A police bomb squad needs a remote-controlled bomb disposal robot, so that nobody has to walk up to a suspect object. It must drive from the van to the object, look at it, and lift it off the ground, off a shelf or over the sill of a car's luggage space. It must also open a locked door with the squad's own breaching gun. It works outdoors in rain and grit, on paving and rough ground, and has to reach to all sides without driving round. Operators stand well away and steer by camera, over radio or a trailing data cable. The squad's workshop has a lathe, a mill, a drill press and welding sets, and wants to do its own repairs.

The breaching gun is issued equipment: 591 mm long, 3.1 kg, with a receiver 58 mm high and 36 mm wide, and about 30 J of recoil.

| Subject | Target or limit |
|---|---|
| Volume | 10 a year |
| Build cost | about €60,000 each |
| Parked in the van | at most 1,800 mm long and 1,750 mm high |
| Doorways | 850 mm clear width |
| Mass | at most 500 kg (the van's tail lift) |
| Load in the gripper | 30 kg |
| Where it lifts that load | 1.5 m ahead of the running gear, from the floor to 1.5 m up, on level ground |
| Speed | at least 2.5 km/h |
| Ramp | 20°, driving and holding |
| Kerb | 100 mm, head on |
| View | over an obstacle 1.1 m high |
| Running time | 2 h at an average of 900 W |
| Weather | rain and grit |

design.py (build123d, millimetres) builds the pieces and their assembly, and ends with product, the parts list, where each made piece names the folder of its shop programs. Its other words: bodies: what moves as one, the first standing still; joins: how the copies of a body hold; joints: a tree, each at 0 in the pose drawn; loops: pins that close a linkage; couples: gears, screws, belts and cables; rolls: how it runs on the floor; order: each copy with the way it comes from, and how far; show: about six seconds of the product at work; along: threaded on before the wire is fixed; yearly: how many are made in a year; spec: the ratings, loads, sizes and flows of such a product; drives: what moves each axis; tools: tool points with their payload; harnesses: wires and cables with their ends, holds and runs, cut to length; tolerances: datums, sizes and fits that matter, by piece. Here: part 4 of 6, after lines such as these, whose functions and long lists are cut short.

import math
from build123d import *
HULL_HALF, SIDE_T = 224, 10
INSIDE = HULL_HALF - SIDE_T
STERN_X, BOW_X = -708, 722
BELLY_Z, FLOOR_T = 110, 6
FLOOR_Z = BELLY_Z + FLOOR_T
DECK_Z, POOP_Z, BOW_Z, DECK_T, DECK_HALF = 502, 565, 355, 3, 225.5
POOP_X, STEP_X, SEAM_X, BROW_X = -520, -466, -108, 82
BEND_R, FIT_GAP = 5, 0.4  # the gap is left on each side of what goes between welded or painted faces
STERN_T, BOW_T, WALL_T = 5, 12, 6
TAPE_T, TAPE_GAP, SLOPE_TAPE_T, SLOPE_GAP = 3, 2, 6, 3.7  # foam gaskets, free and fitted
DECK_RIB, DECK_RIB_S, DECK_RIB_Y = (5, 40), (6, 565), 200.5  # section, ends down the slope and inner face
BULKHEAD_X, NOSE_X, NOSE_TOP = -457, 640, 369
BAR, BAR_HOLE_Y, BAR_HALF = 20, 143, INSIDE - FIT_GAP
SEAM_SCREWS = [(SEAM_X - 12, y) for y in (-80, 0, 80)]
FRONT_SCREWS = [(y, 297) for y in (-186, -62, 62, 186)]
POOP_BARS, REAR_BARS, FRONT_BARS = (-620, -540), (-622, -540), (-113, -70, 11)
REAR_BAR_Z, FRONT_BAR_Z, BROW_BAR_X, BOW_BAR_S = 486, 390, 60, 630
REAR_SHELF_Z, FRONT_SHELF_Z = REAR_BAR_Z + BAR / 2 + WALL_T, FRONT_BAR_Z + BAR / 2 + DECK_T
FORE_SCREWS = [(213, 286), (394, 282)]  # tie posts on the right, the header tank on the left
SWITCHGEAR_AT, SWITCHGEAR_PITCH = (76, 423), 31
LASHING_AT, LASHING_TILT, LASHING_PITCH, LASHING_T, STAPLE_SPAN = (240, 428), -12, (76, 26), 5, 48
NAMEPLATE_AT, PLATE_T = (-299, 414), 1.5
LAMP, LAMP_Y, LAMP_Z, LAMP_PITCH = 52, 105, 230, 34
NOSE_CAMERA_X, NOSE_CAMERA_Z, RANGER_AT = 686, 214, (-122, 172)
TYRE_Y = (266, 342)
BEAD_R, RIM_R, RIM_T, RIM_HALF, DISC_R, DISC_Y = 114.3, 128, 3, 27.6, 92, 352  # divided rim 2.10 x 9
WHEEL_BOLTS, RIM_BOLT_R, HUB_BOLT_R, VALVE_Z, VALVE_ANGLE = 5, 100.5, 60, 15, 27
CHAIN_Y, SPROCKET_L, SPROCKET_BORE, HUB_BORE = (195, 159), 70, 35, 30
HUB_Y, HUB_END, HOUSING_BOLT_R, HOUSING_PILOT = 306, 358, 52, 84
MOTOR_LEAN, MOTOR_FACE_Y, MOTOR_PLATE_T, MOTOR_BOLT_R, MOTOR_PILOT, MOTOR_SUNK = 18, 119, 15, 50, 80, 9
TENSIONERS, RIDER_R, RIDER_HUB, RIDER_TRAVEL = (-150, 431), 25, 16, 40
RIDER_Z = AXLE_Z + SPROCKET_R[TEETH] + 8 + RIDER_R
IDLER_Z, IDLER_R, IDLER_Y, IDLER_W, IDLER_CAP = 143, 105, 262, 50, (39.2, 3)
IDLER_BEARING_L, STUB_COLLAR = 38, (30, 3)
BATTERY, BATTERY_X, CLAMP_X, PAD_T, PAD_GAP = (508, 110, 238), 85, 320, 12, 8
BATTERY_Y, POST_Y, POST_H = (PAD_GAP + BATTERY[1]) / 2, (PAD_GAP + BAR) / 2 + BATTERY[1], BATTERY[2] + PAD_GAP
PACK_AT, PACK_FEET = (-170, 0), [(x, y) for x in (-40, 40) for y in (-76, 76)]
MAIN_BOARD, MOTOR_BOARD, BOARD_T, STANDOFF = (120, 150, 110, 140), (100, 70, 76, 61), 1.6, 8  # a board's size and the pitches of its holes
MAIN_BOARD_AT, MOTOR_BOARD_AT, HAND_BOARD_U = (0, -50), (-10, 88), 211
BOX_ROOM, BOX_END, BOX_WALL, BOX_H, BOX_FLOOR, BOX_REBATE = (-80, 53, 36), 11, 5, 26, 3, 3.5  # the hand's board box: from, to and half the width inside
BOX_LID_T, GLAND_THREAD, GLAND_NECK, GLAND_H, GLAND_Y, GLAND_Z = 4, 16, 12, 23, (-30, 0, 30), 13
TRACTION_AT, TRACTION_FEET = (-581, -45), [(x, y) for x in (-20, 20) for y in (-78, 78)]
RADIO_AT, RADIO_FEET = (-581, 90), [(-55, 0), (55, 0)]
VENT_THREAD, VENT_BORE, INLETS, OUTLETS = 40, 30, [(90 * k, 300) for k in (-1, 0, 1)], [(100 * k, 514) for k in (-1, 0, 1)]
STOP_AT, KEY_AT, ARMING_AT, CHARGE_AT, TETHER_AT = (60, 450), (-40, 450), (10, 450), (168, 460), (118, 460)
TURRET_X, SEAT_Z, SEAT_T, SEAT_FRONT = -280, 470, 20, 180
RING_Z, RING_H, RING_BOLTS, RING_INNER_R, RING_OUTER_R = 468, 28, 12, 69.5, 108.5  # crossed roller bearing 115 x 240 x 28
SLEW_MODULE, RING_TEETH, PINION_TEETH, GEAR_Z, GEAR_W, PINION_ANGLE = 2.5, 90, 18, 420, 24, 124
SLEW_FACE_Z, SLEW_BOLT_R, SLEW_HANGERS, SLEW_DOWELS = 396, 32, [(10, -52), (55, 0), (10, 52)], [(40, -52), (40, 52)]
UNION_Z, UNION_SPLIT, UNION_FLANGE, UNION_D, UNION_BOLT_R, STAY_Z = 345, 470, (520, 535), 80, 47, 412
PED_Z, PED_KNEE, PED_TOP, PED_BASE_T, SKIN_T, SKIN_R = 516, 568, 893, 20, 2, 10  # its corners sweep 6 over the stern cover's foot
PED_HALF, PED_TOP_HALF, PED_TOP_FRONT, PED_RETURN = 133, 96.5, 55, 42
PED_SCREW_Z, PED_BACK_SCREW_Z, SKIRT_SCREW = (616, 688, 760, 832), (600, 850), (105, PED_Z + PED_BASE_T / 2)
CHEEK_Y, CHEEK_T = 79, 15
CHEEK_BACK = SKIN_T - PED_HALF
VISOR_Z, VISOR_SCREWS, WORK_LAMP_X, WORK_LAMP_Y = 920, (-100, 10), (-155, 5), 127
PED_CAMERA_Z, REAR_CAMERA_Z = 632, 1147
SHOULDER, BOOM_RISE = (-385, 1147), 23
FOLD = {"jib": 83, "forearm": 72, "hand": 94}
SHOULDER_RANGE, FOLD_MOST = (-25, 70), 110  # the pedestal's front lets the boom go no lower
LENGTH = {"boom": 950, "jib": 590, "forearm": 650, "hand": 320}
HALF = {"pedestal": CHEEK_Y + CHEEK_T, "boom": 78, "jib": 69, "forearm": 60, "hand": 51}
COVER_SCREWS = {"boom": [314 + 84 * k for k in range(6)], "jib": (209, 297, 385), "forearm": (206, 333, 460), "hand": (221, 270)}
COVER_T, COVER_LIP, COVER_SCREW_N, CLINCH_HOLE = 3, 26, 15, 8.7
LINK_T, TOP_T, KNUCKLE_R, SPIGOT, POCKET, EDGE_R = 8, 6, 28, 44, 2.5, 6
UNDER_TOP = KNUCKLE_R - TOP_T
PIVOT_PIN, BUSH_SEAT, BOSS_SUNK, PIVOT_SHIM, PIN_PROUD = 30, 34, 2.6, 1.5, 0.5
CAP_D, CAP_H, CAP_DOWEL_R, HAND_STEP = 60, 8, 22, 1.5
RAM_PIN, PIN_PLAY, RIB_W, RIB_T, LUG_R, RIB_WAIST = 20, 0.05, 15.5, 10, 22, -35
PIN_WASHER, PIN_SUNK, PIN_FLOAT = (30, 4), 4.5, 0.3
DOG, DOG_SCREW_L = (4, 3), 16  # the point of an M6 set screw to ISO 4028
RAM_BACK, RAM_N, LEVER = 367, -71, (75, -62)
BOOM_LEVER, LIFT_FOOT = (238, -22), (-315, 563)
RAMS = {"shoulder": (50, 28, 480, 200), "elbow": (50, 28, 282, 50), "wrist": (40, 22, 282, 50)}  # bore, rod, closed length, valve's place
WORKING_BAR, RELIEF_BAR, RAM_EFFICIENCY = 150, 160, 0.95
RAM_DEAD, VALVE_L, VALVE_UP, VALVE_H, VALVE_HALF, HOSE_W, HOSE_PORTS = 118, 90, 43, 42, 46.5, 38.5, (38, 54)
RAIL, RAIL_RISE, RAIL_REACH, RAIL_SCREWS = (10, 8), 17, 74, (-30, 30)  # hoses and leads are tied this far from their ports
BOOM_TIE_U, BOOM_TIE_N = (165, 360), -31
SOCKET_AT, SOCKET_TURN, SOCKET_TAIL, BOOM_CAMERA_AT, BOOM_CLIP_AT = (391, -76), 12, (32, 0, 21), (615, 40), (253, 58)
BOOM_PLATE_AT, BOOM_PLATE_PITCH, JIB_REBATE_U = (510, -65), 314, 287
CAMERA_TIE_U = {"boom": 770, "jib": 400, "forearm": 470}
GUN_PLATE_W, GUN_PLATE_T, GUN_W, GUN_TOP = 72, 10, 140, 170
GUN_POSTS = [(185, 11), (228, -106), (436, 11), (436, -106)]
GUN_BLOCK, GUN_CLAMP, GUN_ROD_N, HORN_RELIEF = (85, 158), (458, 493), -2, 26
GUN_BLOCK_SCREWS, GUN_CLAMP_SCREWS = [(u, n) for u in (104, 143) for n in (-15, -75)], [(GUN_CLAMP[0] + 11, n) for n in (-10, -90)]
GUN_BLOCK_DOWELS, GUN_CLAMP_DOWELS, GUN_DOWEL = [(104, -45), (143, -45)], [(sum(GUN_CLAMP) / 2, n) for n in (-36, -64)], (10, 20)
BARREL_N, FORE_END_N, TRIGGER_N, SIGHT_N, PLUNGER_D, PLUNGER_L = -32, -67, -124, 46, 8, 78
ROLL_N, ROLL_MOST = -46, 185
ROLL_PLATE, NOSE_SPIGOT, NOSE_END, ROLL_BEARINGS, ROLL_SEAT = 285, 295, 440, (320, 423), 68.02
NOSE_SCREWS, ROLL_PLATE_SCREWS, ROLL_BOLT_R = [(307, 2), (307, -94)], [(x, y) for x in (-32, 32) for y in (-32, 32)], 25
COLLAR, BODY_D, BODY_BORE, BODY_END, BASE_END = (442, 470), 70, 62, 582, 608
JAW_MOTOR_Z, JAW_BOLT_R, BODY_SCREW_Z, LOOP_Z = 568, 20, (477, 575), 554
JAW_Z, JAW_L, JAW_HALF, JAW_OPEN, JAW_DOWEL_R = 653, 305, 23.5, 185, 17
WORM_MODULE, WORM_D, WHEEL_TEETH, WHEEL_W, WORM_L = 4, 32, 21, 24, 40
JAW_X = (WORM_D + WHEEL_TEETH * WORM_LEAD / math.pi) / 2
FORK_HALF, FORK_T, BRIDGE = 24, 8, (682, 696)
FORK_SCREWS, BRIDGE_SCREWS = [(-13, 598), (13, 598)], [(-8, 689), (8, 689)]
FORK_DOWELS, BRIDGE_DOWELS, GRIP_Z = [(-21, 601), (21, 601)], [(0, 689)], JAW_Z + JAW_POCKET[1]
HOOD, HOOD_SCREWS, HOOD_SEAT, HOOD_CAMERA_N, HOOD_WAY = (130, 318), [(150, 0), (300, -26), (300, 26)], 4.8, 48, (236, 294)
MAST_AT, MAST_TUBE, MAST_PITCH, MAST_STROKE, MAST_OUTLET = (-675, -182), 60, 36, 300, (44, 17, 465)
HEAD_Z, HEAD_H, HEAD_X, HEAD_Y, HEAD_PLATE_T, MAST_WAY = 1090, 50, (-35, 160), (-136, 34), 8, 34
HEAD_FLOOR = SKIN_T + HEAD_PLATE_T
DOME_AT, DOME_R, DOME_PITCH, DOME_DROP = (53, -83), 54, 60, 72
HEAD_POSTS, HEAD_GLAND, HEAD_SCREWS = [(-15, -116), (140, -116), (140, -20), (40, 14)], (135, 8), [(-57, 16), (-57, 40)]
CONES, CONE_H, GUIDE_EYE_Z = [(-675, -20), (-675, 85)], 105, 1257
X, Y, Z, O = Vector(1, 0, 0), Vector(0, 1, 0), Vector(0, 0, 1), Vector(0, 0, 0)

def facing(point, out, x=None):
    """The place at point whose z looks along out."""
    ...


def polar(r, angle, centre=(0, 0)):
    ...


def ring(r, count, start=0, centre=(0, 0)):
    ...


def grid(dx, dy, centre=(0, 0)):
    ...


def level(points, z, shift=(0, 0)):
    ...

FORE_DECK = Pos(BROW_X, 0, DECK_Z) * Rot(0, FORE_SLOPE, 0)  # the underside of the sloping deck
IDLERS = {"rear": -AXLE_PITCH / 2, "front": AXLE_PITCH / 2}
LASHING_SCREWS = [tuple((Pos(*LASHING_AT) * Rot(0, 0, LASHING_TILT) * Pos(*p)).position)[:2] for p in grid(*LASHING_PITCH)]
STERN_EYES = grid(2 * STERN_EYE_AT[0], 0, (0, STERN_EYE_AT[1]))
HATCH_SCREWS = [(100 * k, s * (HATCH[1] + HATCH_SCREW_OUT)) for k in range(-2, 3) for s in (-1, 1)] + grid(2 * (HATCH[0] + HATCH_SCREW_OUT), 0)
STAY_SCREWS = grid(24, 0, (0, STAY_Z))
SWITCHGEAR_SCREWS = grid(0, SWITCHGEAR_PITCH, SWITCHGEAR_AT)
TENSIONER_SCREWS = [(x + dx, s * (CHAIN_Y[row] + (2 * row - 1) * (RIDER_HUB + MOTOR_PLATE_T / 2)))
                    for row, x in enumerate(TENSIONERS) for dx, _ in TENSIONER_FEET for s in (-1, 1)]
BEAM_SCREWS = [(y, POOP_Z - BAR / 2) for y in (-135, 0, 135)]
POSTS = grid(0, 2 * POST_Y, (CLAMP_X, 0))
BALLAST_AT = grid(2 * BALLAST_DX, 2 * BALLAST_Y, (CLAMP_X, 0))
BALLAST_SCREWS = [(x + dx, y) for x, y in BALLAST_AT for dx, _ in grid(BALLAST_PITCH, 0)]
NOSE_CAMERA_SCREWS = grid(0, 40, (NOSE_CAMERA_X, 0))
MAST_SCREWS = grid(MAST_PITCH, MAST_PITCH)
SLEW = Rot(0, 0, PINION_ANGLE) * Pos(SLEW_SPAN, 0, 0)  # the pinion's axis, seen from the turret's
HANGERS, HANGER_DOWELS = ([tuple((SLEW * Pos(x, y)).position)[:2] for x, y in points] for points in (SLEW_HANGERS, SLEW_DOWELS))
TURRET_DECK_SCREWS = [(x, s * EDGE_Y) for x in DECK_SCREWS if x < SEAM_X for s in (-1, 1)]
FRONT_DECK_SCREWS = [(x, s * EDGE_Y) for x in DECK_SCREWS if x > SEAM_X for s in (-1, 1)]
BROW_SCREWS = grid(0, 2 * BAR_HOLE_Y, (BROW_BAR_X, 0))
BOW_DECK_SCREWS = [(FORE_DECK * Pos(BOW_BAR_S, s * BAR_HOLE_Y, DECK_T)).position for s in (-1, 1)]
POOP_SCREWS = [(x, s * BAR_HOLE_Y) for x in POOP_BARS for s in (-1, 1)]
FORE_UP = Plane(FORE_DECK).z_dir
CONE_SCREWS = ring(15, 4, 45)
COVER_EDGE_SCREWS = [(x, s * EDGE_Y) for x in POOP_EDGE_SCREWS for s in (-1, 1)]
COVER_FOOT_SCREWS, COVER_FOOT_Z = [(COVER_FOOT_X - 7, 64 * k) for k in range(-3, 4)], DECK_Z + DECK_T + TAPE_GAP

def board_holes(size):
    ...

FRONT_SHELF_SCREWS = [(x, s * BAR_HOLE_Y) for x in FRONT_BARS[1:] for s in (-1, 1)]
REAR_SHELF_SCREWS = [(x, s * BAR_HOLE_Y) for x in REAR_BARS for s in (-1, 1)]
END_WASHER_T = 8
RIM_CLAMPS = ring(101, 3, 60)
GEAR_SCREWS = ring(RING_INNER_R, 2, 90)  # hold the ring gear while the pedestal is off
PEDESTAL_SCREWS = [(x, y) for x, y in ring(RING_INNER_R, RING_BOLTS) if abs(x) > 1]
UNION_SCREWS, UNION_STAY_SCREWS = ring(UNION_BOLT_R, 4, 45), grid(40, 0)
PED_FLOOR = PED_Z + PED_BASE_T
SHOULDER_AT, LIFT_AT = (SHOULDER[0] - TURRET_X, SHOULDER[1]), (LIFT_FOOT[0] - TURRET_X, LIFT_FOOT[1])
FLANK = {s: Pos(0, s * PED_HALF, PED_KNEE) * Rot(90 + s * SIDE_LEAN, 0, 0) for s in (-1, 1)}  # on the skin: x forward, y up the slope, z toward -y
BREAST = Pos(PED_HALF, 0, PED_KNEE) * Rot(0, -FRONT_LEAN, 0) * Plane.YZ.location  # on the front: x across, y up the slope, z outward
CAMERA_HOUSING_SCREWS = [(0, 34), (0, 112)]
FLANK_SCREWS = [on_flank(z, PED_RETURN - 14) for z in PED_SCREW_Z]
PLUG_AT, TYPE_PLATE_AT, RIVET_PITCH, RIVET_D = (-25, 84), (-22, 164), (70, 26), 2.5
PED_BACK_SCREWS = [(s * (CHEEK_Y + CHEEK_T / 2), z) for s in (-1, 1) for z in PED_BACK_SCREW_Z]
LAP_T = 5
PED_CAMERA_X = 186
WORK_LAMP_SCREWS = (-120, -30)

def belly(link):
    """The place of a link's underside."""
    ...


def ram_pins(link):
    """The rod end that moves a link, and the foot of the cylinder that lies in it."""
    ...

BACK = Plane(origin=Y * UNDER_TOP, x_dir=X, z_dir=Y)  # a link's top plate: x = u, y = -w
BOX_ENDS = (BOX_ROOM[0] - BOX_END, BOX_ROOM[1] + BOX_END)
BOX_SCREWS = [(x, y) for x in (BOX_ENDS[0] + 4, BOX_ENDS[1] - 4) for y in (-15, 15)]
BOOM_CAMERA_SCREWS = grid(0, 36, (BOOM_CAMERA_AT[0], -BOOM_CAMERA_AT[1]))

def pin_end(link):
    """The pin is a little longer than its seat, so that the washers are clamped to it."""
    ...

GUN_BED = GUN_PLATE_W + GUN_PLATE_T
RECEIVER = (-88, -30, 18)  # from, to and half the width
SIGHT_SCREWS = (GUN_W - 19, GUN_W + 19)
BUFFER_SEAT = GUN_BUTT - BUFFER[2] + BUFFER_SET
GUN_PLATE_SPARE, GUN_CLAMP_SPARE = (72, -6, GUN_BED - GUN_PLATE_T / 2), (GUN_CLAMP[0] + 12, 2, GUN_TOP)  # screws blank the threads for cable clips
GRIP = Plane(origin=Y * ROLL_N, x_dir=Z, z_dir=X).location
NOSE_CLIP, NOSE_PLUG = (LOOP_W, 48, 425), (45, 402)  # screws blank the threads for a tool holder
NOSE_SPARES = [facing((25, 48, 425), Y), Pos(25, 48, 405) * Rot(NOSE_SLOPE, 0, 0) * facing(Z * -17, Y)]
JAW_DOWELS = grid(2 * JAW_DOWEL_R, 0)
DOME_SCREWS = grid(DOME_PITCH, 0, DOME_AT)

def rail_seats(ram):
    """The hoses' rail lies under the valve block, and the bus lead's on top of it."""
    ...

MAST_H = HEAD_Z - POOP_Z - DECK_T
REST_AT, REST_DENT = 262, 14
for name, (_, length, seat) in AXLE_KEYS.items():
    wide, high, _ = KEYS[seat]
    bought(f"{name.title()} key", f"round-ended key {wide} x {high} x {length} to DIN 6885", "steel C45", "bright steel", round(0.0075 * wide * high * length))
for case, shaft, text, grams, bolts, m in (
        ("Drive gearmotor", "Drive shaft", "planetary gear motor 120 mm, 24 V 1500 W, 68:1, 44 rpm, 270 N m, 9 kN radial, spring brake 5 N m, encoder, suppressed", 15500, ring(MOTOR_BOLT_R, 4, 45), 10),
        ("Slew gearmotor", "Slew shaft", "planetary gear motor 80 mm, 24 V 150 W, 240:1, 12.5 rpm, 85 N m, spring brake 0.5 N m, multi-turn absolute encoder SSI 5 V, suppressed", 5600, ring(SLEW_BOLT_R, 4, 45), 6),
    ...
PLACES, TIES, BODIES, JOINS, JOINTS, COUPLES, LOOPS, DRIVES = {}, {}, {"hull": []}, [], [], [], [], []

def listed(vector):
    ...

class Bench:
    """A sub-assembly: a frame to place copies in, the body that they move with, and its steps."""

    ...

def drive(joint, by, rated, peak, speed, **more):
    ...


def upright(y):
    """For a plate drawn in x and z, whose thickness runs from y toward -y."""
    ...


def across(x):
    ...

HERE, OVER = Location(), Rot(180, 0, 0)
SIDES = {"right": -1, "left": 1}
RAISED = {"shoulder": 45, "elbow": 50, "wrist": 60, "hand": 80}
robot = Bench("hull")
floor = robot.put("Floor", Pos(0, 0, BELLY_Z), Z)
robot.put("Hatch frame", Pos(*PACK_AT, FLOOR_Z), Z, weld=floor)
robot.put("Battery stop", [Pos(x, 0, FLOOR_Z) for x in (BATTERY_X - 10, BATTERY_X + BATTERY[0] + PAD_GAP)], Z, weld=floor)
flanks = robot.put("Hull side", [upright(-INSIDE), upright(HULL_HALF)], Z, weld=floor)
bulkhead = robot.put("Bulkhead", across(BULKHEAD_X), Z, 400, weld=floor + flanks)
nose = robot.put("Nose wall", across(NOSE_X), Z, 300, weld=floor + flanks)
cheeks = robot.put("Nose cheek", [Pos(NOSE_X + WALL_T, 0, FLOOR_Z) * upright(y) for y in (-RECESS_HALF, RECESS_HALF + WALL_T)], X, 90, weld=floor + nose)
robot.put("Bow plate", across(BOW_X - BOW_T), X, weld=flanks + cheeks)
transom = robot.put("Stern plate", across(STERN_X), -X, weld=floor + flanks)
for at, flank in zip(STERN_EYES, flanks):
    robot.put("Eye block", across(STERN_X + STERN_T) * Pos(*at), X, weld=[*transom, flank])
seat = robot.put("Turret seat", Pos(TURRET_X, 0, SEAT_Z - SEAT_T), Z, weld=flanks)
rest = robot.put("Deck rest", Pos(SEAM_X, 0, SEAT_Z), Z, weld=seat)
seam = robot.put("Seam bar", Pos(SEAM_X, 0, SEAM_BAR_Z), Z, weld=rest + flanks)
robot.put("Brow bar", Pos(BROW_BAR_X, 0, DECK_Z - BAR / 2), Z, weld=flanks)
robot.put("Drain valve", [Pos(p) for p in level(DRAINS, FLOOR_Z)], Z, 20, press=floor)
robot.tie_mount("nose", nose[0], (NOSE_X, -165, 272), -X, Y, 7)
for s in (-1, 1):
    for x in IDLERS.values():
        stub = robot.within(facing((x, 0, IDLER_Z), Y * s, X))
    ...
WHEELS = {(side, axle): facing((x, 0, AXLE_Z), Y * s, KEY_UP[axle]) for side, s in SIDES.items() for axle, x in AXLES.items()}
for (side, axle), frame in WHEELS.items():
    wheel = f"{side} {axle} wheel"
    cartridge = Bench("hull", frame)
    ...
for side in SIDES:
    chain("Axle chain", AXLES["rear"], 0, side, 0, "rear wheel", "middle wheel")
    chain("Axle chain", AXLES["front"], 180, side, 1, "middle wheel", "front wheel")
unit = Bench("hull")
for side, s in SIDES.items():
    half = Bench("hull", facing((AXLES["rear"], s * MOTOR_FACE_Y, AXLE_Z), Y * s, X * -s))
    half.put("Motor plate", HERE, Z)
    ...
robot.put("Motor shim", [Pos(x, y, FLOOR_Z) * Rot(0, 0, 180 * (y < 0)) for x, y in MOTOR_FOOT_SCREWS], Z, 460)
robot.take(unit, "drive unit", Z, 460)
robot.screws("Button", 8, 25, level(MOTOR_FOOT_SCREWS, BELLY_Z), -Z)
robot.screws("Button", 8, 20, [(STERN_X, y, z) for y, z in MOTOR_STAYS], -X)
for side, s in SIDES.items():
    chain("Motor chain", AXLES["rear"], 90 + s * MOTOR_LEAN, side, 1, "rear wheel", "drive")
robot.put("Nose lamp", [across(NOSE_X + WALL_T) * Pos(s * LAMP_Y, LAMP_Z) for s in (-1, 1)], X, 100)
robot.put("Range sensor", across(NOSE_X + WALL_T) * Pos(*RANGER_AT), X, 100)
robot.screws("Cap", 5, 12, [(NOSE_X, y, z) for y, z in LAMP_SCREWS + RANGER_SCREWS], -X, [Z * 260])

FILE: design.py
for vents, outside, inside, out in ((INLETS, NOSE_X + WALL_T, NOSE_X, X), (OUTLETS, STERN_X, STERN_X + STERN_T, -X)):
    robot.put("Vent plug", [facing((outside, *at), out, Y) for at in vents], [out * 20, Z * 110])
    robot.put("Vent nut", [facing((inside, *at), -out, Y) for at in vents], [out * -15, Z * 110])
robot.put("Nose camera", Pos(NOSE_CAMERA_X, 0, FLOOR_Z), X, 100)
robot.screws("Button", 6, 16, level(NOSE_CAMERA_SCREWS, BELLY_Z), -Z)
robot.put("Front plate", across(BOW_X), X)
robot.screws("Cap", 6, 16, [(BOW_X + DECK_T, y, z) for y, z in FRONT_SCREWS], X)
robot.put("Bumper", [across(BOW_X) * Pos(s * 180, 212) for s in (-1, 1)], X, glue=["Bow plate-1"])

# Slew drive and bearing. The outer ring is bedded in a film of epoxy grout, which takes up what welding has drawn the seat
axis = robot.within(Pos(TURRET_X, 0, 0))
turret = axis.within(body="turret")
axis.put("Union stay", HERE, [X * 560, Z * 200])
robot.screws("Button", 5, 10, [(BULKHEAD_X + WALL_T + DECK_T, y, z) for y, z in STAY_SCREWS], X, [X * 560, Z * 200])
axis.put("Pinion bush", SLEW * Pos(0, 0, SEAT_Z - SEAT_T), Z, press=seat)
axis.step([axis.place("Slewing outer ring", Pos(0, 0, RING_Z)), turret.place("Slewing inner ring", Pos(0, 0, RING_Z))], Z)
axis.screws("Cap", 8, 35, level(ring(RING_OUTER_R, RING_BOLTS), RING_Z + RING_H - 8.6))
turret.put("Turret spacer", Pos(0, 0, RING_Z + RING_H), Z)
turret.put("Ring gear", Pos(0, 0, GEAR_Z), [Z * -60, X * 480, Z * 160])
turret.screws("Cap", 8, 65, level(GEAR_SCREWS, PED_Z))
slew = Bench("hull", axis.frame * SLEW * Pos(0, 0, SLEW_FACE_Z))
output = slew.within(Rot(0, 0, 180 / PINION_TEETH), "slew pinion")
slew.put("Slew bracket", HERE, Z)

by = slew.step([slew.place("Slew gearmotor"), output.place("Slew shaft")], -Z)
slew.screws("Cap", 6, 25, level(ring(SLEW_BOLT_R, 4, 45), 12))
output.put("Slew pinion", Pos(0, 0, -SLEW_FACE_Z), Z)
robot.take(slew, "slew drive", [Vector(*polar(12, PINION_ANGLE)), Z * -31, Y * -35, X * 360, X * 20 + Z * 25, X * 160, Z * 400])
journal = Bench(output.body, output.frame * Pos(0, 0, -SLEW_FACE_Z), robot.steps)
journal.put("Pinion journal", Pos(0, 0, SEAT_Z) * OVER, Z)
journal.screws("Cap", 6, 45, [Z * SEAT_Z])
axis.screws("Cap", 8, 35, level(HANGERS, SEAT_Z))
axis.put("Slew dowel", [Pos(p) for p in level(HANGER_DOWELS, SEAT_Z - 30)], Z, press=seat)
axis.step([axis.place("Union housing"), turret.place("Union rotor")], Z, 200)
turret.screws("Cap", 5, 20, level(UNION_SCREWS, UNION_FLANGE[1] - 6))
axis.screws("Button", 6, 12, level(UNION_STAY_SCREWS, UNION_Z - DECK_T), -Z)
axis.joint("turret", "hull", "turret", Z * RING_Z, range=[-180, 180], after=RAISED)
slew.joint("slew pinion", "hull", "slew pinion")
COUPLES.append({"follows": "slew pinion", "drive": "turret", "ratio": -RING_TEETH / PINION_TEETH, "between": ["Slew pinion-1", "Ring gear-1"]})
drive("turret", by, 400, 600, 15, brake=True)

# Chain tensioners: a disc is pushed down on the top run, and clamped in its slot
for side, s in SIDES.items():
    for row, x in enumerate(TENSIONERS):
        out = Y * s * (2 * row - 1)
        tensioner = Bench("hull", facing((x, s * CHAIN_Y[row], 0), out, Z.cross(out)))
        tensioner.put("Tensioner post", Pos(0, 0, RIDER_HUB), Z)
        tensioner.put("Chain rider", Pos(0, RIDER_Z), -Z)
        tensioner.put("Washer M10", Pos(0, RIDER_Z, RIDER_HUB + MOTOR_PLATE_T), Z)
        tensioner.screws("Hexagon", 10, 35, [(0, RIDER_Z, RIDER_HUB + MOTOR_PLATE_T + 2)])
        robot.take(tensioner, f"{side} tensioner {row + 1}", Z if row else [Z * 130, X * 300, Z * 300], 340)
robot.screws("Button", 8, 20, level(TENSIONER_SCREWS, BELLY_Z), -Z)

# Power pack, batteries and switchgear
hatch = Bench("hull", Pos(*PACK_AT, BELLY_Z))
hatch.put("Hatch gasket", Pos(0, 0, FLOOR_T - TAPE_GAP), Z, glue=hatch.put("Belly hatch", HERE, Z))
hatch.put("Power pack", Pos(0, 0, FLOOR_T), Z)
hatch.screws("Button", 8, 20, level(PACK_FEET, 0), -Z)
robot.take(hatch, "belly hatch", -Z, 200)
robot.screws("Button", 6, 16, level(HATCH_SCREWS, BELLY_Z, PACK_AT), -Z)
robot.put("Header tank", upright(INSIDE), Z, 240)
robot.screws("Button", 6, 20, [(x, HULL_HALF, z) for x, z in FORE_SCREWS], Y)
robot.put("Battery post", [Pos(p) for p in level(POSTS, FLOOR_Z)], Z, 340)
robot.screws("Button", 8, 20, level(POSTS, BELLY_Z), -Z)
robot.put("Ballast plate", [Pos(p) for p in level(BALLAST_AT, FLOOR_Z)], Z, 340)
robot.screws("Button", 8, 20, level(BALLAST_SCREWS, BELLY_Z), -Z)
robot.put("Battery pad", facing((BATTERY_X + BATTERY[0] + PAD_GAP, 0, FLOOR_Z + BAR / 2), X, Z), -X, 20, glue=["Battery stop-2"])
first = robot.put("Battery", Pos(BATTERY_X, -BATTERY_Y, FLOOR_Z), Z, 400)
robot.put("Battery pad", [facing((CLAMP_X + dx, -PAD_GAP / 2, FLOOR_Z + BATTERY[2] / 2), -Y, X) for dx in (-150, 150)], Y, 20, glue=first)
robot.put("Battery", Pos(BATTERY_X, BATTERY_Y, FLOOR_Z), Z, 400)
clamp = Bench("hull", Pos(CLAMP_X, 0, FLOOR_Z + POST_H))
bar = clamp.put("Battery clamp", HERE, Z)
for x in (-10, 10):
    clamp.put("Battery pad", Pos(x, 0), -Z, glue=bar)
robot.take(clamp, "battery clamp", Z, 120)
robot.screws("Button", 8, 20, level(POSTS, FLOOR_Z + POST_H + WALL_T))
for piece, at in (("Charge socket", CHARGE_AT), ("Tether socket", TETHER_AT)):
    robot.put(piece, facing((STERN_X, *at), -X, Y), -X)
    robot.put("Socket nut", facing((STERN_X + STERN_T, *at), X, Y), X, 20)
for piece, at in (("Stop button", STOP_AT), ("Key switch", KEY_AT), ("Arming key", ARMING_AT)):
    robot.put(piece, facing((STERN_X, *at), -X, Y), -X)
    robot.put("Contact block", facing((STERN_X + STERN_T, *at), -X, Y), X, 20)
BARS = {}


def cross_bars(places):
    for place in places:
        x = round(place.position.X)
        BARS[x], = robot.put("Cross bar", place, [Z * 30, X * (74 if x < SEAM_X else 24), Z * 160] if x in FRONT_BARS else Z, 100)
    for s in (-1, 1):
        robot.screws("Button", 6, 20, [place.position + Y * s * HULL_HALF for place in places], Y * s)


cross_bars([Pos(x, 0, FRONT_BAR_Z) for x in FRONT_BARS] + [Pos(x, 0, REAR_BAR_Z) for x in REAR_BARS] + [FORE_DECK * Pos(BOW_BAR_S, 0, -BAR / 2)])
for name, y in (("turret", -20), ("bus", 25), ("slew", 71)):
    robot.tie_mount(name, BARS[FRONT_BARS[0]], (FRONT_BARS[0], y, FRONT_BAR_Z + BAR / 2), Z, X, 7)
for name, y, bundle in (("traction", -198, 18), ("stern", -170, 6), ("control", -145, 7), ("radio", 176, 6), ("mast", 200, 9)):
    robot.tie_mount(name, seat[0], (TURRET_X, y, SEAT_Z), Z, X, bundle)
robot.tie_mount("charge", seat[0], (TURRET_X + 60, 150, SEAT_Z), Z, X, 8)
for piece, s in (("Main contactor", -1), ("Fuse box", 1)):
    robot.put(piece, facing((SWITCHGEAR_AT[0], s * INSIDE, SWITCHGEAR_AT[1]), Y * -s, X), [X * 60, Z * 150])
    robot.screws("Button", 6, 20, [(x, s * HULL_HALF, z) for x, z in SWITCHGEAR_SCREWS], Y * s)


def mount_board(bench, piece, size):
    bench.put("Board post", [Pos(*p) for p in board_holes(size)], Z, 10)
    bench.put(piece, Pos(0, 0, STANDOFF), Z, 20)
    bench.screws("Cap", 3, 6, level(board_holes(size), STANDOFF + BOARD_T))


tray = Bench("hull", Pos(0, 0, FRONT_SHELF_Z))
tray.put("Front shelf", Pos(0, 0, -DECK_T), Z)
mount_board(tray.within(Pos(*MAIN_BOARD_AT)), "Main board", MAIN_BOARD)
mount_board(tray.within(Pos(*MOTOR_BOARD_AT)), "Motor board", MOTOR_BOARD)
robot.take(tray, "board shelf", [Z * 4, X * 260, Z * 120])
robot.screws("Button", 5, 12, level(FRONT_SHELF_SCREWS, FRONT_SHELF_Z))
robot.put("Rear shelf", Pos(0, 0, REAR_SHELF_Z - WALL_T), Z, 100)
robot.screws("Button", 5, 16, level(REAR_SHELF_SCREWS, REAR_SHELF_Z))
for piece, at, feet in (("Traction controller", TRACTION_AT, TRACTION_FEET), ("Radio", RADIO_AT, RADIO_FEET)):
    robot.put(piece, Pos(*at, REAR_SHELF_Z), Z, 100)
    robot.screws("Cap", 4, 10, level(feet, REAR_SHELF_Z + 4, at))
cross_bars([Pos(POOP_BARS[1], 0, POOP_Z - BAR / 2)])

# Gaskets, turret deck and pedestal
for y, flank in zip((-INSIDE, HULL_HALF), flanks):
    robot.put("Side gasket", upright(y), Z, glue=[flank])
    robot.put("Slope gasket", upright(y), Z, glue=[flank])
robot.put("Stern gasket", Pos(STERN_X, 0, POOP_Z - TAPE_GAP), Z, glue=transom)
robot.put("Seam gasket", Pos(0, 0, DECK_Z - TAPE_GAP), Z, glue=seam)
robot.put("Nose gasket", Pos(NOSE_X, 0, NOSE_TOP + TAPE_GAP - TAPE_T), Z, glue=nose)
deck = robot.put("Turret deck", Pos(0, 0, DECK_Z), Z)
robot.screws("Button", 5, 16, level(TURRET_DECK_SCREWS, DECK_Z + DECK_T))
robot.screws("Button", 5, 20, level(SEAM_SCREWS, DECK_Z + DECK_T))
robot.put("Step gasket", Pos(0, 0, DECK_Z + DECK_T), Z, glue=deck)
turret.put("Turret seal", Pos(0, 0, DECK_Z + DECK_T), Z, press=["Turret spacer-1"])
frame = Bench("turret", turret.frame)
base = frame.put("Pedestal base", Pos(0, 0, PED_Z), Z)
# The lugs are welded along their inner faces and round their ends, so that no seam runs under a screw's head
frame.put("Pedestal lug", [upright(-RIB_W), upright(RIB_W + RIB_T)], Z, weld=base)
for side, s in SIDES.items():
    frame.put(f"{side.title()} pedestal cheek", upright(s * CHEEK_Y), Z, weld=base)
frame.tie_mount("pedestal", "Right pedestal cheek-1", (-112, -CHEEK_Y, 820), Y, Z)
frame.tie_mount("breast", "Right pedestal cheek-1", (57, -CHEEK_Y, 700), Y, Z - X)
frame.tie_mount("cheek", "Left pedestal cheek-1", (-100, CHEEK_Y, 890), -Y, Z)
turret.take(frame, "pedestal", Z)
turret.screws("Cap", 8, 80, level(PEDESTAL_SCREWS, PED_FLOOR))

# The arm's frames
FRAMES, PARENT = {"boom": Pos(SHOULDER[0], 0, SHOULDER[1]) * Rot(90, 0, BOOM_RISE)}, {"jib": "boom", "forearm": "jib", "hand": "forearm"}
for link, parent in PARENT.items():
    FRAMES[link] = FRAMES[parent] * Pos(LENGTH[parent], 0) * Rot(0, 0, -FOLD[link])
LINKS = {link: Bench(link, frame) for link, frame in FRAMES.items()}
AXES = {"boom": "shoulder", "jib": "elbow", "forearm": "wrist", "hand": "hand"}
BARRELS = {}


def swing(link):
    return [a - BOOM_RISE for a in SHOULDER_RANGE] if link == "boom" else [FOLD[link] - FOLD_MOST, FOLD[link]]


def cylinder(bench, link, ram, on, foot, speed, way, travel):
    """Puts the cylinder that moves a link, with its joints, and rates it for lifting on its shortest lever."""
    name, eye = AXES[link], Vector(LINKS[link].at(*ram_pins(link)[0]))
    barrel = BARRELS[name] = Bench(f"{name} barrel", facing(foot, -Y, eye - foot))
    out = (eye - foot).length - RAMS[ram][2]
    by = barrel.step([barrel.place(f"{ram.title()} cylinder barrel"), barrel.place(f"{ram.title()} cylinder rod", Pos(out, 0), f"{name} rod")], Z)
    barrel.copy, barrel.ram, barrel.rails = by[0], ram, []
    for seat in map(barrel.within, rail_seats(ram)):
        barrel.rails.append((*seat.put("Tie rail", HERE, -Y), seat))
        seat.screws("Button", 5, 16, [(x, -RAIL[1], 0) for x in RAIL_SCREWS], -Y)
    Bench(barrel.body, barrel.frame, bench.steps).take(barrel, f"{name} cylinder", way, travel)
    barrel.joint(f"{name} barrel", on, barrel.body, range=[-20, 20])
    barrel.joint(f"{name} stroke", barrel.body, f"{name} rod", X * 100, X, "slide", range=[-out, RAMS[ram][2] - RAM_DEAD - out])
    LOOPS.append({"between": [f"{name} rod", link], "at": listed(eye), "axis": [0, -1, 0]})
    ends = [(FRAMES[link] * Rot(0, 0, angle) * Pos(*ram_pins(link)[0])).position for angle in swing(link)]
    lever = min((end - foot).normalized().cross(FRAMES[link].position - foot).length for end in ends)
    per_bar = RAM_EFFICIENCY * math.pi / 4 * RAMS[ram][0] ** 2 * lever / 1e4
    drive(name, by, int(WORKING_BAR * per_bar), int(RELIEF_BAR * per_bar), speed, brake=True)  # counterbalance valves hold it, not a brake


def pivot(bench, pin, half, plate):
    bench.put(pin, Pos(0, 0, -half - PIN_PROUD), Z, 2 * half + 10)
    for side, s in (("Left", -1), ("Right", 1)):
        bench.put("Cap dowel", facing((0, -CAP_DOWEL_R, s * (half - 6.5)), Z * s), Z * s, 20, press=[f"{side} {plate}-1"])
        bench.put("Pivot cap", facing(Z * s * (half + PIN_PROUD), Z * s, -Y), Z * s, 20)
        bench.screws("Countersunk", 10, 25, [Z * s * (half + PIN_PROUD + CAP_H)], Z * s)


def ram_pin(bench, link, at, drop):
    bench.put(f"{link.title()} cylinder pin", Pos(*at), Z, 2 * HALF[link] + 10)
    for s in (-1, 1):
        head = (at[0], at[1] - (RAM_PIN - PIN_PLAY) / 2 + DOG[1] - DOG_SCREW_L, s * (RIB_W + RIB_T / 2))
        bench.put("Dog screw", facing(head, -Y), [Y * -17, Z * s * 18, Y * -drop, Z * s * 150])
        bench.put("Boom pin washer" if link == "boom" else "Pin washer", facing((*at, s * pin_end(link)), Z * s), Z * s, 40)
        bench.screws("Countersunk", 6, 16, [(*at, s * (pin_end(link) + PIN_WASHER[1]))], Z * s)


cylinder(turret, "boom", "shoulder", "turret", Vector(LIFT_FOOT[0], 0, LIFT_FOOT[1]), 8, X, 660)
foot = turret.within(Pos(LIFT_AT[0], 0, LIFT_AT[1]) * Rot(90, 0, 0))
foot.put("Foot pin", Pos(0, 0, -RIB_W - RIB_T), [Z * 52, X * 200])
for s in (-1, 1):
    foot.put("Large washer M8", facing(Z * s * (RIB_W + RIB_T), Z * s), X, 200)
    foot.screws("Button", 8, 16, [Z * s * (RIB_W + RIB_T + 2)], Z * s)

# The four links' weldments (TIG)
for link, bench in LINKS.items():
    name, half = link.title(), HALF[link]
    boss = bench.put(f"{name} boss", HERE, Z)
    top = bench.put(f"{name} top", BACK.location, X, weld=boss)
    for w in (RIB_W, -RIB_W - RIB_T):
        bench.put(f"{name} rib", Pos(0, 0, w), Z * math.copysign(1, w), 100, weld=boss + top)
    for side, s in SIDES.items():
        bench.put(f"{side.title()} {link} side", Pos(0, 0, -s * half), Z * -s, weld=top)
    if link == "jib":
        bench.put("Jib ridge", BACK.offset(TOP_T).location, Y, weld=top)
    if link == "forearm":
        bench.put("Gun post", [Pos(p) for p in level(GUN_POSTS, half)], Z, weld=["Right forearm side-1"])
    for s in (-1, 1):
        bench.put("Pivot bush", facing(Z * s * (half - BOSS_SUNK), Z * s), Z * s, press=boss)
        bench.put("Pivot shim", facing(Z * s * (half - BOSS_SUNK + (BUSH_SEAT - PIVOT_PIN) / 2), Z * s), Z * s, 20)
    if link in CAMERA_TIE_U:
        bench.tie_mount(link, top[0], (CAMERA_TIE_U[link], UNDER_TOP, LINK_T + 12 - half), -Y, X)
for u in BOOM_TIE_U:
    LINKS["boom"].tie_mount(f"bus {u}", "Boom top-1", (u, UNDER_TOP, 0), -Y, X, 8)
LINKS["jib"].tie_mount("gun", "Right jib side-1", (435, -20, HALF["jib"] - LINK_T), -Z, X + Y, 4)
LINKS["boom"].tie_mount("boom side", "Left boom side-1", (430, -70, LINK_T - HALF["boom"]), Z, X)

# Gripper
grip = Bench("gripper", FRAMES["hand"] * GRIP)
IN_MESH = Rot(0, 0, 90 - WHEEL_TEETH * JAW_OPEN)
base = grip.put("Gripper base", HERE, Z)
grip.put("Worm foot bush", Pos(0, 0, BASE_END), Z, press=base)
by = grip.step([grip.place("Grip gearmotor", Pos(0, 0, JAW_MOTOR_Z)), grip.place("Grip motor shaft", Pos(0, 0, JAW_MOTOR_Z) * IN_MESH, "worm")], -Z)
grip.screws("Cap", 4, 45, level(ring(JAW_BOLT_R, 4), BASE_END))
gears = Bench("gripper", grip.frame)
JAWS = [gears.within(Rot(0, 0, turn) * Pos(JAW_X, 0, JAW_Z) * facing(O, Y, Z) * Rot(0, 0, JAW_OPEN), f"{side} jaw") for side, turn in zip(SIDES, (0, 180))]
gears.within(body="worm").put("Worm", IN_MESH, Z)
for jaw, turn, s in zip(JAWS, (180, 0), (1, -1)):
    clutch = Bench(jaw.body, jaw.frame)
    band = clutch.put("Clutch ring", Pos(0, 0, -WHEEL_W / 2), Z, press=clutch.put("Clutch hub", HERE, Z))
    clutch.put("Worm wheel", Rot(0, 0, turn), Z, press=band)
    gears.take(clutch, f"{jaw.body} clutch", X * s)
for s in (-1, 1):
    gears.put("Worm case", facing(Z * JAW_Z, Y * s, X * -s), Y * s)
for k, jaw in enumerate(JAWS, 1):
    finger = jaw.put("Jaw", HERE, X, 100)
    jaw.put("Jaw dowel", [Pos(p) for p in level(JAW_DOWELS, -22.5)], Z, press=[*finger, f"Clutch hub-{k}"])
    jaw.within(body="gripper").put("Jaw pin", HERE, Z, 70)
grip.take(gears, "worm gear and jaws", [Z * 37, Y * 150])
bridge = Bench("gripper", grip.frame)
bridge.put("Worm bush", Pos(0, 0, BRIDGE[0]) * OVER, -Z, press=bridge.put("Gripper bridge", HERE, Z))
grip.take(bridge, "bridge", Z)
for s in (-1, 1):
    cheek = grip.within(facing(Y * s * FORK_HALF, Y * s, X * -s))
    plate = cheek.put("Gripper cheek", HERE, Z)
    cheek.put("Cheek dowel", [Pos(p) for p in level(FORK_DOWELS + BRIDGE_DOWELS, -FORK_T)], Z, 20, press=plate)
    cheek.screws("Button", 6, 20, level(FORK_SCREWS, FORK_T))
    cheek.screws("Button", 5, 16, level(BRIDGE_SCREWS, FORK_T))
    cheek.screws("Button", 8, 16, level(grid(2 * JAW_X, 0, (0, JAW_Z)), FORK_T))
grip.put("Gripper body", HERE, -Z, 180)
UNFOLDED = {"shoulder": 20, "elbow": 60, "wrist": 50, "hand": 70}
grip.joint("jaws", "gripper", "right jaw", (JAW_X, 0, JAW_Z), -Y, range=[0, JAW_OPEN], after=UNFOLDED)
grip.joint("left jaw", "gripper", "left jaw", (-JAW_X, 0, JAW_Z), Y, range=[0, JAW_OPEN])
grip.joint("worm", "gripper", "worm", Z * JAW_Z)
COUPLES.append({"follows": "worm", "drive": "jaws", "ratio": WHEEL_TEETH, "between": ["Worm-1", "Worm wheel-1"]})
COUPLES.append({"follows": "left jaw", "drive": "worm", "ratio": 1 / WHEEL_TEETH, "between": ["Worm wheel-2", "Worm-1"]})
drive("jaws", by, 250, 375, 11, brake=True)  # the sum of both jaws, named on one

# Roll unit
roll = Bench("hand", grip.frame)
spindle = roll.within(Rot(0, 0, 45), "gripper")
housing, = roll.put("Roll housing", HERE, Z)
for s in (-1, 1):
    roll.screws("Button", 5, 8, [(s * NOSE_PLUG[0], 0, NOSE_PLUG[1])], X * s)
for spare in NOSE_SPARES:
    roll.within(spare).screws("Button", 5, 8, [O])
core = Bench("gripper", spindle.frame)
shaft, = core.put("Roll shaft", HERE, Z)
rear, front = (Pos(0, 0, z) for z in ROLL_BEARINGS)
outer, inner = core.step([core.place("Roll bearing outer", front, "hand"), core.place("Roll bearing inner", front)], -Z, 150)
JOINS += [[inner, shaft, "press"], [outer, housing, "glue"]]  # the outer rings slide in, and are set with retaining compound
core.put("Roll spacer", HERE, -Z, 140)
roll.take(core, "roll shaft", Z, 150)
outer, _ = roll.step([roll.place("Roll bearing outer", rear), spindle.place("Roll bearing inner", rear)], -Z)
JOINS.append([outer, housing, "glue"])
spindle.put("Roll nut", Pos(0, 0, ROLL_BEARINGS[0] - 9), -Z)
motor = Bench("hand", roll.frame * Pos(0, 0, ROLL_PLATE))
motor.put("Roll motor plate", HERE, Z)
by = motor.step([motor.place("Roll gearmotor"), motor.place("Roll motor shaft", Rot(0, 0, 45), "gripper")], -Z)
motor.screws("Cap", 6, 20, level(ring(ROLL_BOLT_R, 4), NOSE_SPIGOT - ROLL_PLATE))
roll.take(motor, "roll motor", -Z)
roll.screws("Cap", 6, 20, level(ROLL_PLATE_SCREWS, ROLL_PLATE), -Z)
roll.take(grip, "gripper", Z, 140)
for x, y in ring(1, 4):
    spindle.screws("Button", 5, 10, [(x * BODY_D / 2, y * BODY_D / 2, z) for z in BODY_SCREW_Z], Vector(x, y))
clip = roll.within(facing(Vector(NOSE_CLIP) + X * 12, Y, X))
clip.put("Cable clip", HERE, Z)
clip.screws("Button", 5, 12, [Z * 1.6])
roll.joint("gripper roll", "hand", "gripper", Z * NOSE_END, range=[-ROLL_MOST, ROLL_MOST], after={**UNFOLDED, "jaws": 150})
drive("gripper roll", by, 50, 75, 48, brake=True)

hand = LINKS["hand"]
back = hand.within(BACK.offset(TOP_T).location)
hood = Bench("hand", back.frame)
hood.put("Hand camera", facing((HOOD[1], 0, HOOD_CAMERA_N - KNUCKLE_R), X), X, glue=hood.put("Camera hood", HERE, Z))
back.take(hood, "camera hood", Z)
back.screws("Cap", 4, 10, level(HOOD_SCREWS, HOOD_SEAT))
case = Bench("hand", hand.frame * BACK.location * Pos(HAND_BOARD_U, 0) * OVER)
tub = case.put("Board box", HERE, Z)
case.put("Box gasket", Pos(0, 0, BOX_H - TAPE_GAP), Z, glue=tub)
GLANDS = [case.put("Lead gland" if y else "Cable gland", facing((BOX_ENDS[0], y, GLAND_Z), -X, Z), -X, 20)[0] for y in GLAND_Y]
case.put("Motor board", Pos(0, 0, STANDOFF), Z, 30)
case.screws("Cap", 3, 6, level(board_holes(MOTOR_BOARD), STANDOFF + BOARD_T))
fitted = Bench("hand", case.frame, hand.steps)
fitted.take(case, "board box", Z, 140)
fitted.put("Board box lid", Pos(0, 0, BOX_H), Z, 120)
fitted.screws("Cap", 4, 35, level(BOX_SCREWS, BOX_H + BOX_LID_T))
hand.tie_mount("gripper", "Left hand side-1", (148, -82, LINK_T - HALF["hand"]), Z, X * 3 - Y, 7)
hand.take(roll, "roll unit", X, 220)
for s in (-1, 1):
    hand.screws("Button", 8, 20, [(u, n, s * (HALF["hand"] - HAND_STEP * (n > 0))) for u, n in NOSE_SCREWS], Z * s)

# Each link takes its cylinder and slides into the link before it
for link, ram, speed in (("hand", "wrist", 15), ("forearm", "wrist", 15), ("jib", "elbow", 12)):
    parent = PARENT[link]
    child, bench = LINKS[link], LINKS[parent]
    cylinder(child, link, ram, parent, Vector(bench.at(*ram_pins(parent)[1])), speed, -X, 120)
    ram_pin(child, link, LEVER, 50)
    bench.take(child, link, X, 450)
    pivot(bench.within(Pos(LENGTH[parent], 0)), f"{AXES[link].title()} pin", HALF[parent], f"{parent} side")
    ram_pin(bench, parent, ram_pins(parent)[1], 90)
    child.joint(AXES[link], parent, link, range=swing(link), after={other: angle for other, angle in RAISED.items() if other != AXES[link]})
boom = Bench("boom", FRAMES["boom"], robot.steps)
robot.take(LINKS["boom"], "arm", Vector(BARRELS["shoulder"].way(X)), 400)
pivot(boom.within(Rot(0, 0, -BOOM_RISE), "turret"), "Shoulder pin", HALF["pedestal"], "pedestal cheek")
ram_pin(boom, "boom", BOOM_LEVER, 118)
boom.joint("shoulder", "turret", "boom", range=swing("boom"), after={AXES[link]: FOLD[link] for link in PARENT})
camera = boom.within(BACK.offset(TOP_T).location)
camera.put("Boom camera", Pos(BOOM_CAMERA_AT[0], -BOOM_CAMERA_AT[1]), Z)
camera.screws("Cap", 4, 10, level(BOOM_CAMERA_SCREWS, 4))
camera.put("Cable clip", Pos(BOOM_CLIP_AT[0], -BOOM_CLIP_AT[1]) * Rot(0, 0, -90), Z)  # for the lead of a tool
camera.screws("Button", 5, 8, [(BOOM_CLIP_AT[0], -BOOM_CLIP_AT[1], 1.6)])
for s in SIDES.values():
    boom.put("Boom nameplate", Pos(*BOOM_PLATE_AT, -s * (HALF["boom"] + PLATE_T / 2) - PLATE_T / 2), Z * -s)
    boom.screws("Button", 3, 8, level(grid(BOOM_PLATE_PITCH, 0, BOOM_PLATE_AT), -s * (HALF["boom"] + PLATE_T)), Z * -s)
outlet = Bench("jib", FRAMES["jib"] * Pos(*SOCKET_AT, HALF["jib"]) * Rot(0, 0, SOCKET_TURN), robot.steps)
outlet.put("Gun socket", HERE, Z)
for link, frame in FRAMES.items():
    lid, under = Bench(link, frame * belly(link)), Bench(link, frame * belly(link), robot.steps)
    cover = lid.put(f"{link.title()} cover", HERE, -Y)
    for s in (-1, 1):  # the sheet is swaged into each nut's undercut
        lid.put("Clinch nut", [facing((u, COVER_SCREW_N, s * (HALF[link] - LINK_T - FIT_GAP - COVER_T)), Z * -s) for u in COVER_SCREWS[link]], Z * -s, 10, press=cover)
    under.take(lid, f"{link} cover", -Y, 30)
    for s in (-1, 1):
        under.screws("Button", 6, 16, [(u, COVER_SCREW_N, s * HALF[link]) for u in COVER_SCREWS[link]], Z * s)

# The pedestal's skin and fittings
shell = Bench("turret", turret.frame)
back = shell.put("Pedestal back", across(-PED_HALF), -X)
for side, s in SIDES.items():
    flank = shell.put(f"{side.title()} pedestal side", HERE, X, weld=back)
    shell.put("Lap strip", FLANK[s] * Pos(0, 0, s * (SKIN_T + LAP_T / 2) - LAP_T / 2), Y * -s, weld=flank)
turret.take(shell, "pedestal shell", [Z * 65, X * -280])
turret.screws("Button", 6, 12, [(-PED_HALF, y, z) for y, z in PED_BACK_SCREWS], -X)
breast = Bench("turret", turret.frame)
breast.put("Pedestal skirt", HERE, -Z, weld=breast.put("Pedestal front", HERE, Z))
breast.put("Pedestal camera", facing((PED_CAMERA_X, 0, PED_CAMERA_Z), X), X, glue=breast.put("Camera housing", HERE, X))
breast.within(BREAST).screws("Cap", 5, 12, level(CAMERA_HOUSING_SCREWS, -SKIN_T), -Z)
turret.take(breast, "pedestal front", [X * 80, Y * -320])
for side, s in SIDES.items():
    flank = turret.within(FLANK[s])
    flank.screws("Button", 5, 8, level(FLANK_SCREWS, 0), Z * -s)
    flank.put("Hole plug", facing((*PLUG_AT, 0), Z * -s), Z * -s, press=[f"{side.title()} pedestal side-1"])
    turret.screws("Button", 6, 12, [(SKIRT_SCREW[0], s * PED_HALF, SKIRT_SCREW[1])], Y * s)
label = turret.within(FLANK[-1] * Pos(*TYPE_PLATE_AT))
label.put("Type plate", HERE, Z)
label.put("Drive rivet", [Pos(p) for p in level(grid(*RIVET_PITCH), PLATE_T)], Z, 10, press=["Right pedestal side-1"])
turret.put("Lamp visor", HERE, -Y)
turret.screws("Button", 5, 12, [(x, -HALF["pedestal"] - SKIN_T, VISOR_Z - 17) for x in VISOR_SCREWS], -Y)
turret.put("Work lamp", across(0) * Pos(-WORK_LAMP_Y, VISOR_Z - SKIN_T - LAMP / 2), -X)
turret.screws("Button", 5, 12, [(x, -WORK_LAMP_Y, VISOR_Z) for x in WORK_LAMP_SCREWS])
camera = turret.within(Pos(CHEEK_BACK, -CHEEK_Y - CHEEK_T / 2, REAR_CAMERA_Z))
camera.put("Rear camera", HERE, -X)
camera.screws("Cap", 5, 12, [(-4, 0, dz) for dz in (-60, -36)], -X)

# Stern cover with mast, aerial and tether guide
stern = Bench("hull")
stern.put("Mast beam", Pos(0, 0, POOP_Z - BAR), Z)
stern.put("Stern cover", HERE, Z)
stern.screws("Button", 5, 12, level(POOP_SCREWS[:2], POOP_Z + DECK_T))
mast = stern.within(Pos(*MAST_AT, POOP_Z + DECK_T))
by = mast.step([mast.place("Mast column"), mast.place("Mast tube", body="mast head")], Z)
mast.screws("Cap", 6, 35, level(MAST_SCREWS, -DECK_T - BAR), -Z)
mast.joint("mast", "hull", "mast head", Z * MAST_H, kind="slide", range=[0, MAST_STROKE])
drive("mast", by, 400, 500, 25)
head = mast.within(Pos(0, 0, MAST_H), "mast head")
box = Bench(head.body, head.frame)
box.put("Mast head", HERE, Z)
box.put("Head plate", Pos(0, 0, SKIN_T), Z)
box.put("Head post", [Pos(p) for p in level(HEAD_POSTS, HEAD_FLOOR)], Z)
box.screws("Button", 6, 20, level(HEAD_POSTS, 0), -Z)
box.screws("Button", 5, 10, [(HEAD_X[1], y, z) for y, z in HEAD_SCREWS], X)  # blank the holes for a lamp
box.put("Lock nut M5", [facing((HEAD_X[1] - SKIN_T, y, z), -X, Y) for y, z in HEAD_SCREWS], -X, 15)
head.take(box, "mast head", Z)
head.screws("Button", 6, 20, level(MAST_SCREWS, HEAD_FLOOR))
head.put("Conduit gland", Pos(*HEAD_GLAND), -Z, snap=["Mast head-1"])
dome = head.within(Pos(*DOME_AT))

parts = dome.step([dome.place("Dome base"), dome.place("Dome yoke", body="dome yoke"), dome.place("Dome camera", Pos(0, 0, -DOME_DROP) * Rot(0, 15, 0), "dome camera")], -Z)
head.screws("Button", 5, 16, level(DOME_SCREWS, HEAD_FLOOR))
dome.joint("pan", "mast head", "dome yoke", Z * -20, range=[-170, 170])
dome.joint("tilt", "dome yoke", "dome camera", Z * -DOME_DROP, Y, range=[-55, 65])
drive("pan", parts[:2], 1, 1.5, 30)
drive("tilt", parts[1:], 1, 1.5, 30)
head.put("Mast lid", Pos(0, 0, HEAD_H), Z)
head.screws("Button", 6, 12, level(HEAD_POSTS, HEAD_H + DECK_T))
for piece, at in zip(("Guide cone", "Stern cone"), CONES):
    stern.put(piece, Pos(*at, POOP_Z + DECK_T), Z)
    stern.screws("Cap", 6, 35, level(CONE_SCREWS, POOP_Z - BAR, at), -Z)
stern.put("Cable grommet", Pos(*CONES[1], POOP_Z - BAR), -Z, 30, press=["Mast beam-1"])
CONE_TOP = POOP_Z + DECK_T + CONE_H
stern.put("Tether rod", Pos(*CONES[0], POOP_Z + DECK_T), Z, 120)
stern.screws("Cap", 6, 35, level(CONES[:1], POOP_Z - BAR), -Z)
stern.put("Tether eye", facing((*CONES[0], GUIDE_EYE_Z), X, Y), Z)
stern.put("Aerial", Pos(*CONES[1], CONE_TOP), Z)
robot.take(stern, "stern cover", Z)
robot.screws("Button", 8, 20, [(STERN_X, y, z) for y, z in BEAM_SCREWS], -X)
for s in (-1, 1):
    robot.screws("Button", 6, 20, [(POOP_BARS[0], s * HULL_HALF, POOP_Z - BAR / 2)], Y * s)
robot.screws("Button", 5, 12, level(POOP_SCREWS[2:], POOP_Z + DECK_T))
robot.screws("Button", 5, 16, level(COVER_EDGE_SCREWS, POOP_Z + DECK_T))
robot.screws("Button", 4, 10, level(COVER_FOOT_SCREWS, COVER_FOOT_Z + DECK_T))
robot.put("Eye bolt", [facing((STERN_X, *at), -X, Y) for at in STERN_EYES], -X, 30)  # with the two staples they lash the robot down

# Front deck, plates and wheels
lid = Bench("hull")
sheet = lid.put("Front deck", HERE, Z)
ribs = lid.put("Deck rib", [FORE_DECK * upright(y) for y in (-DECK_RIB_Y, DECK_RIB_Y + DECK_RIB[0])], -Z, weld=sheet)
lid.put("Deck cross rib", FORE_DECK * Pos(DECK_RIB_S[1], 0), -Z, weld=sheet + ribs)
robot.take(lid, "front deck", [Z * 45, Y * -500])
robot.screws("Button", 5, 16, level(FRONT_DECK_SCREWS, DECK_Z + DECK_T))
robot.screws("Button", 5, 12, level(BROW_SCREWS, DECK_Z + DECK_T))
robot.screws("Button", 5, 12, BOW_DECK_SCREWS, FORE_UP)
for (side, s), flank in zip(SIDES.items(), flanks):
    robot.put("Hull nameplate", facing((NAMEPLATE_AT[0], s * HULL_HALF, NAMEPLATE_AT[1]), Y * s, X), Y * s, glue=[flank])
    lashing = Bench("hull", Pos(LASHING_AT[0], s * HULL_HALF, LASHING_AT[1]) * Rot(0, -LASHING_TILT, 0) * facing(O, Y * s, X))
    lashing.put("Lashing staple", HERE, Z, weld=lashing.put("Lashing plate", HERE, Z))
    robot.take(lashing, f"{side} lashing eye", Y * s)
    robot.screws("Button", 6, 16, [(x, s * (HULL_HALF + LASHING_T), z) for x, z in LASHING_SCREWS], Y * s)
    for name, x in IDLERS.items():
        stub, body = robot.within(facing((x, 0, IDLER_Z), Y * s, X)), f"{side} {name} idler"
        at = Pos(0, 0, IDLER_Y)
        _, centre, _ = stub.step([stub.place("Idler bearing", at), stub.place("Idler centre", at, body), stub.place("Idler tread", at, body)], Z)
        stub.put("End washer", Pos(0, 0, IDLER_Y + IDLER_BEARING_L), Z)
        stub.screws("Countersunk", 10, 25, [Z * (IDLER_Y + IDLER_BEARING_L + END_WASHER_T)])
        stub.within(body=body).put("Idler cap", Pos(0, 0, IDLER_Y + IDLER_W), Z, press=[centre])
        stub.joint(body, "hull", body, Z * (IDLER_Y + 20))
TYRES = {}
for (side, axle), frame in WHEELS.items():
    wheel = Bench(f"{side} {axle} wheel", frame)
    wheel.put("Wheel drum", HERE, Z)
    wheel.put("Wheel hub", HERE, -Z, 110)
    wheel.screws("Button", 8, 25, level(ring(HUB_BOLT_R, WHEEL_BOLTS), DISC_Y))
    for y, s, twin in zip(TYRE_Y, (-1, 1), ("Inner", "Outer")):
        rim = Bench(wheel.body, frame * facing(Z * y, Z * s, X))
        first = rim.put("Rim back half", OVER, Z)
        rim.put("Clinch nut", [facing(p, -Z) for p in level(RIM_CLAMPS, -RIM_T)], -Z, 40, press=first)
        tyre = rim.put("Tyre", HERE, Z, 80, press=first)  # the tube's air presses the beads against the flanges
        second = rim.put("Rim half", HERE, Z, press=tyre)
        rim.screws("Button", 6, 12, level(RIM_CLAMPS, RIM_T))
        wheel.take(rim, f"{wheel.body} {twin.lower()} rim", Z * s)
        rim = Bench(wheel.body, rim.frame, wheel.steps)
        rim.screws("Button", 8, 20, level(ring(RIM_BOLT_R, WHEEL_BOLTS), RIM_T))
        way = Vector(*polar(1, VALVE_ANGLE))
        rim.put(f"{twin} valve", facing(way * (BEAD_R - 0.3) + Z * VALVE_Z, -way, Z), [way * -5, Z * 120], press=second)
        TYRES.setdefault(wheel.body, []).extend(tyre)
    on_axle = Bench(wheel.body, frame, robot.steps)
    on_axle.take(wheel, wheel.body, Z, 170)
    on_axle.put("Wheel washer", Pos(0, 0, HUB_END), Z)
    on_axle.put("Wheel nut", Pos(0, 0, HUB_END + 3), Z)

# Gun mount
mount = Bench("forearm", FRAMES["forearm"])
butt = mount.put("Gun block", HERE, Z)
mount.put("Recoil buffer", facing((BUFFER_SEAT, sum(RECEIVER[:2]) / 2, GUN_W), X, Y), X, 70, glue=butt)
mount.put("Trigger unit", facing((GUN_BLOCK[0], TRIGGER_N, GUN_W), X, Y), -X)
mount.screws("Cap", 4, 40, [(GUN_BLOCK[0] + 30, TRIGGER_N, w) for w in SIGHT_SCREWS], X)
mount.put("Breaching gun", Pos(0, 0, GUN_W), X)
mount.put("Gun rod", facing(((GUN_BLOCK[1] + GUN_CLAMP[0]) / 2, GUN_ROD_N, GUN_W), X), X)
mount.put("Gun clamp", HERE, X, 320)
mount.put("Sight camera", facing((GUN_CLAMP[1] - 10, SIGHT_N, GUN_W), X, Y), -X)
mount.screws("Cap", 4, 16, [(GUN_CLAMP[1], SIGHT_N, w) for w in SIGHT_SCREWS], X)
bed = mount.put("Gun plate", Pos(0, 0, GUN_PLATE_W), -Z)
mount.screws("Countersunk", 8, 25, level(GUN_BLOCK_SCREWS + GUN_CLAMP_SCREWS, GUN_PLATE_W), -Z)
mount.put("Gun dowel", [Pos(p) for p in level(GUN_BLOCK_DOWELS + GUN_CLAMP_DOWELS, GUN_PLATE_W)], -Z, press=bed)
mount.screws("Button", 5, 8, [GUN_PLATE_SPARE], -X)
mount.screws("Button", 5, 8, [GUN_CLAMP_SPARE])
forearm = Bench("forearm", mount.frame, robot.steps)
forearm.take(mount, "gun mount", Z)
forearm.screws("Button", 8, 25, level(GUN_POSTS, GUN_BED))
robot.put("Rest block", FORE_DECK * Pos(REST_AT, 0, DECK_T), -Y, 400, rests=["Front deck-1"])  # packing under the parked arm; the crew takes it off before work


# ---------------------------------------------------------------- wiring and hoses
# Rails. Battery: two 12 V blocks in series, slow 150 A strip fuse; charged at the stern through a 15 A fuse. VD, 24 V behind the contactor: traction
#   controller (2 x 63 A) or power pack (60 A), arm bus (13.6 A, breaker 18 A) and hull bus (8.8 A, breaker 15 A), each on two wires a pole.
#   VA, fused 2 A on each motor board: brakes. VBAT, 5 A fuse: key switch, then +24V (3.3 A) for logic, radio, lamps, dome and cameras,
#   of which VT, fused 2 A, feeds those on turret and arm. Each board makes its own 3.3 and 5 V.
#   The stop button opens STOP, which feeds the contactor's coil, the enables of pump and traction, and the arming key.
# Drivers. Drive motors with brakes and encoders: traction controller. Slew and mast motors: the motor board in the hull. Roll and grip
#   motors: the motor board in the hand. The encoders of these four keep their count without power, and each has its own screened cable
#   with 5 V and RS-422 pairs. Each cylinder's valve, stroke encoder and pressure sensors are a node of the bus, as is the dome.
#   The bus is one screened twisted pair from the hand through the main board to the dome, at 250 kbit/s, with 120 ohm at both ends (in the hand by
#   the board's switch) and stubs under 0.7 m to the traction controller and the hull's motor board.
#   The main board runs the pump only as fast as holds 150 bar, under the relief valve.
#   Every camera is always powered, and has its own coax to the main board's video switch.
#   Trigger solenoid: cut off at both poles and shorted until the arming key is turned and two relays close, one worked by the
#   main board's controller and one by the radio's own output. Both are force-guided and read back; a diode takes the solenoid's current.
HARNESSES = []
FREE_LENGTHS = {  # from each end or hold to the next
    "Battery link": [200], "Battery plus": [250], "Battery minus": [245], "Fused plus": [355], "Traction supply": [120, 225, 355], "Pump supply": [320],
    "Board supply": [75, 330], "Contactor coil": [105], "Pump control": [360], "Stern panel": [355, 360, 190, 110, 145], "Traction control": [295, 265],
    "Radio": [510, 280], "Aerial": [170], "Tether": [200], "Charge": [490, 240, 85, 355], "Right drive motor": [205], "Left drive motor": [255],
    "Hull bus": [275, 128, 160], "Slew motor": [275, 48, 54], "Mast": [225, 835, 160, 190, 290], "Mast loop": [760, 165], "Nose": [385, 190, 270, 100, 305, 205, 145],
    "Slip ring": [140, 130, 125], "Turret": [295, 165, 330, 265, 150], "Pump hose": [335], "Tank hose": [510], "Feed hose": [490],
    "Turret hoses": [201, 191, 75, 75], "Shoulder hoses": [410, 209, 207, 75, 75, 75, 75], "Elbow hoses": [359, 75, 75, 75, 75], "Wrist hoses": [423, 75, 75, 75, 75],
    "Arm bus": [275, 80, 140, 175], "Turret bus": [206, 22], "Shoulder bus": [22, 392, 196, 210, 22], "Elbow bus": [22, 362, 22],
    "Wrist bus": [22, 425, 22], "Hand bus": [22, 272, 51], "Boom camera": [220], "Hand camera": [228], "Arm cameras": [355, 830, 370, 620, 702, 405, 220, 170, 80],
    "Mount loop": [260], "Sight camera": [220, 180, 80], "Roll motor": [215, 57, 57], "Gripper loop": [160, 284, 330, 57, 57],
}


def end(copy, by, at, out, bench=robot, **more):
    return {"on": copy, "by": by, "at": bench.at(at), "out": bench.way(out), **{key: bench.way(v) if isinstance(v, Vector) else v for key, v in more.items()}}


def header(board, ref):
    return {"board": board, "ref": ref, "keyed": "a label with the socket's number"}


def power_header(board, ref):
    """With the Micro-Fit contacts for AWG18 (43030-0038)."""
    return {**header(board, ref), "amps": 8.5}


def tie(copy, at, along, bench=robot):
    return {"tie": copy, "at": bench.at(at), "along": bench.way(along)}
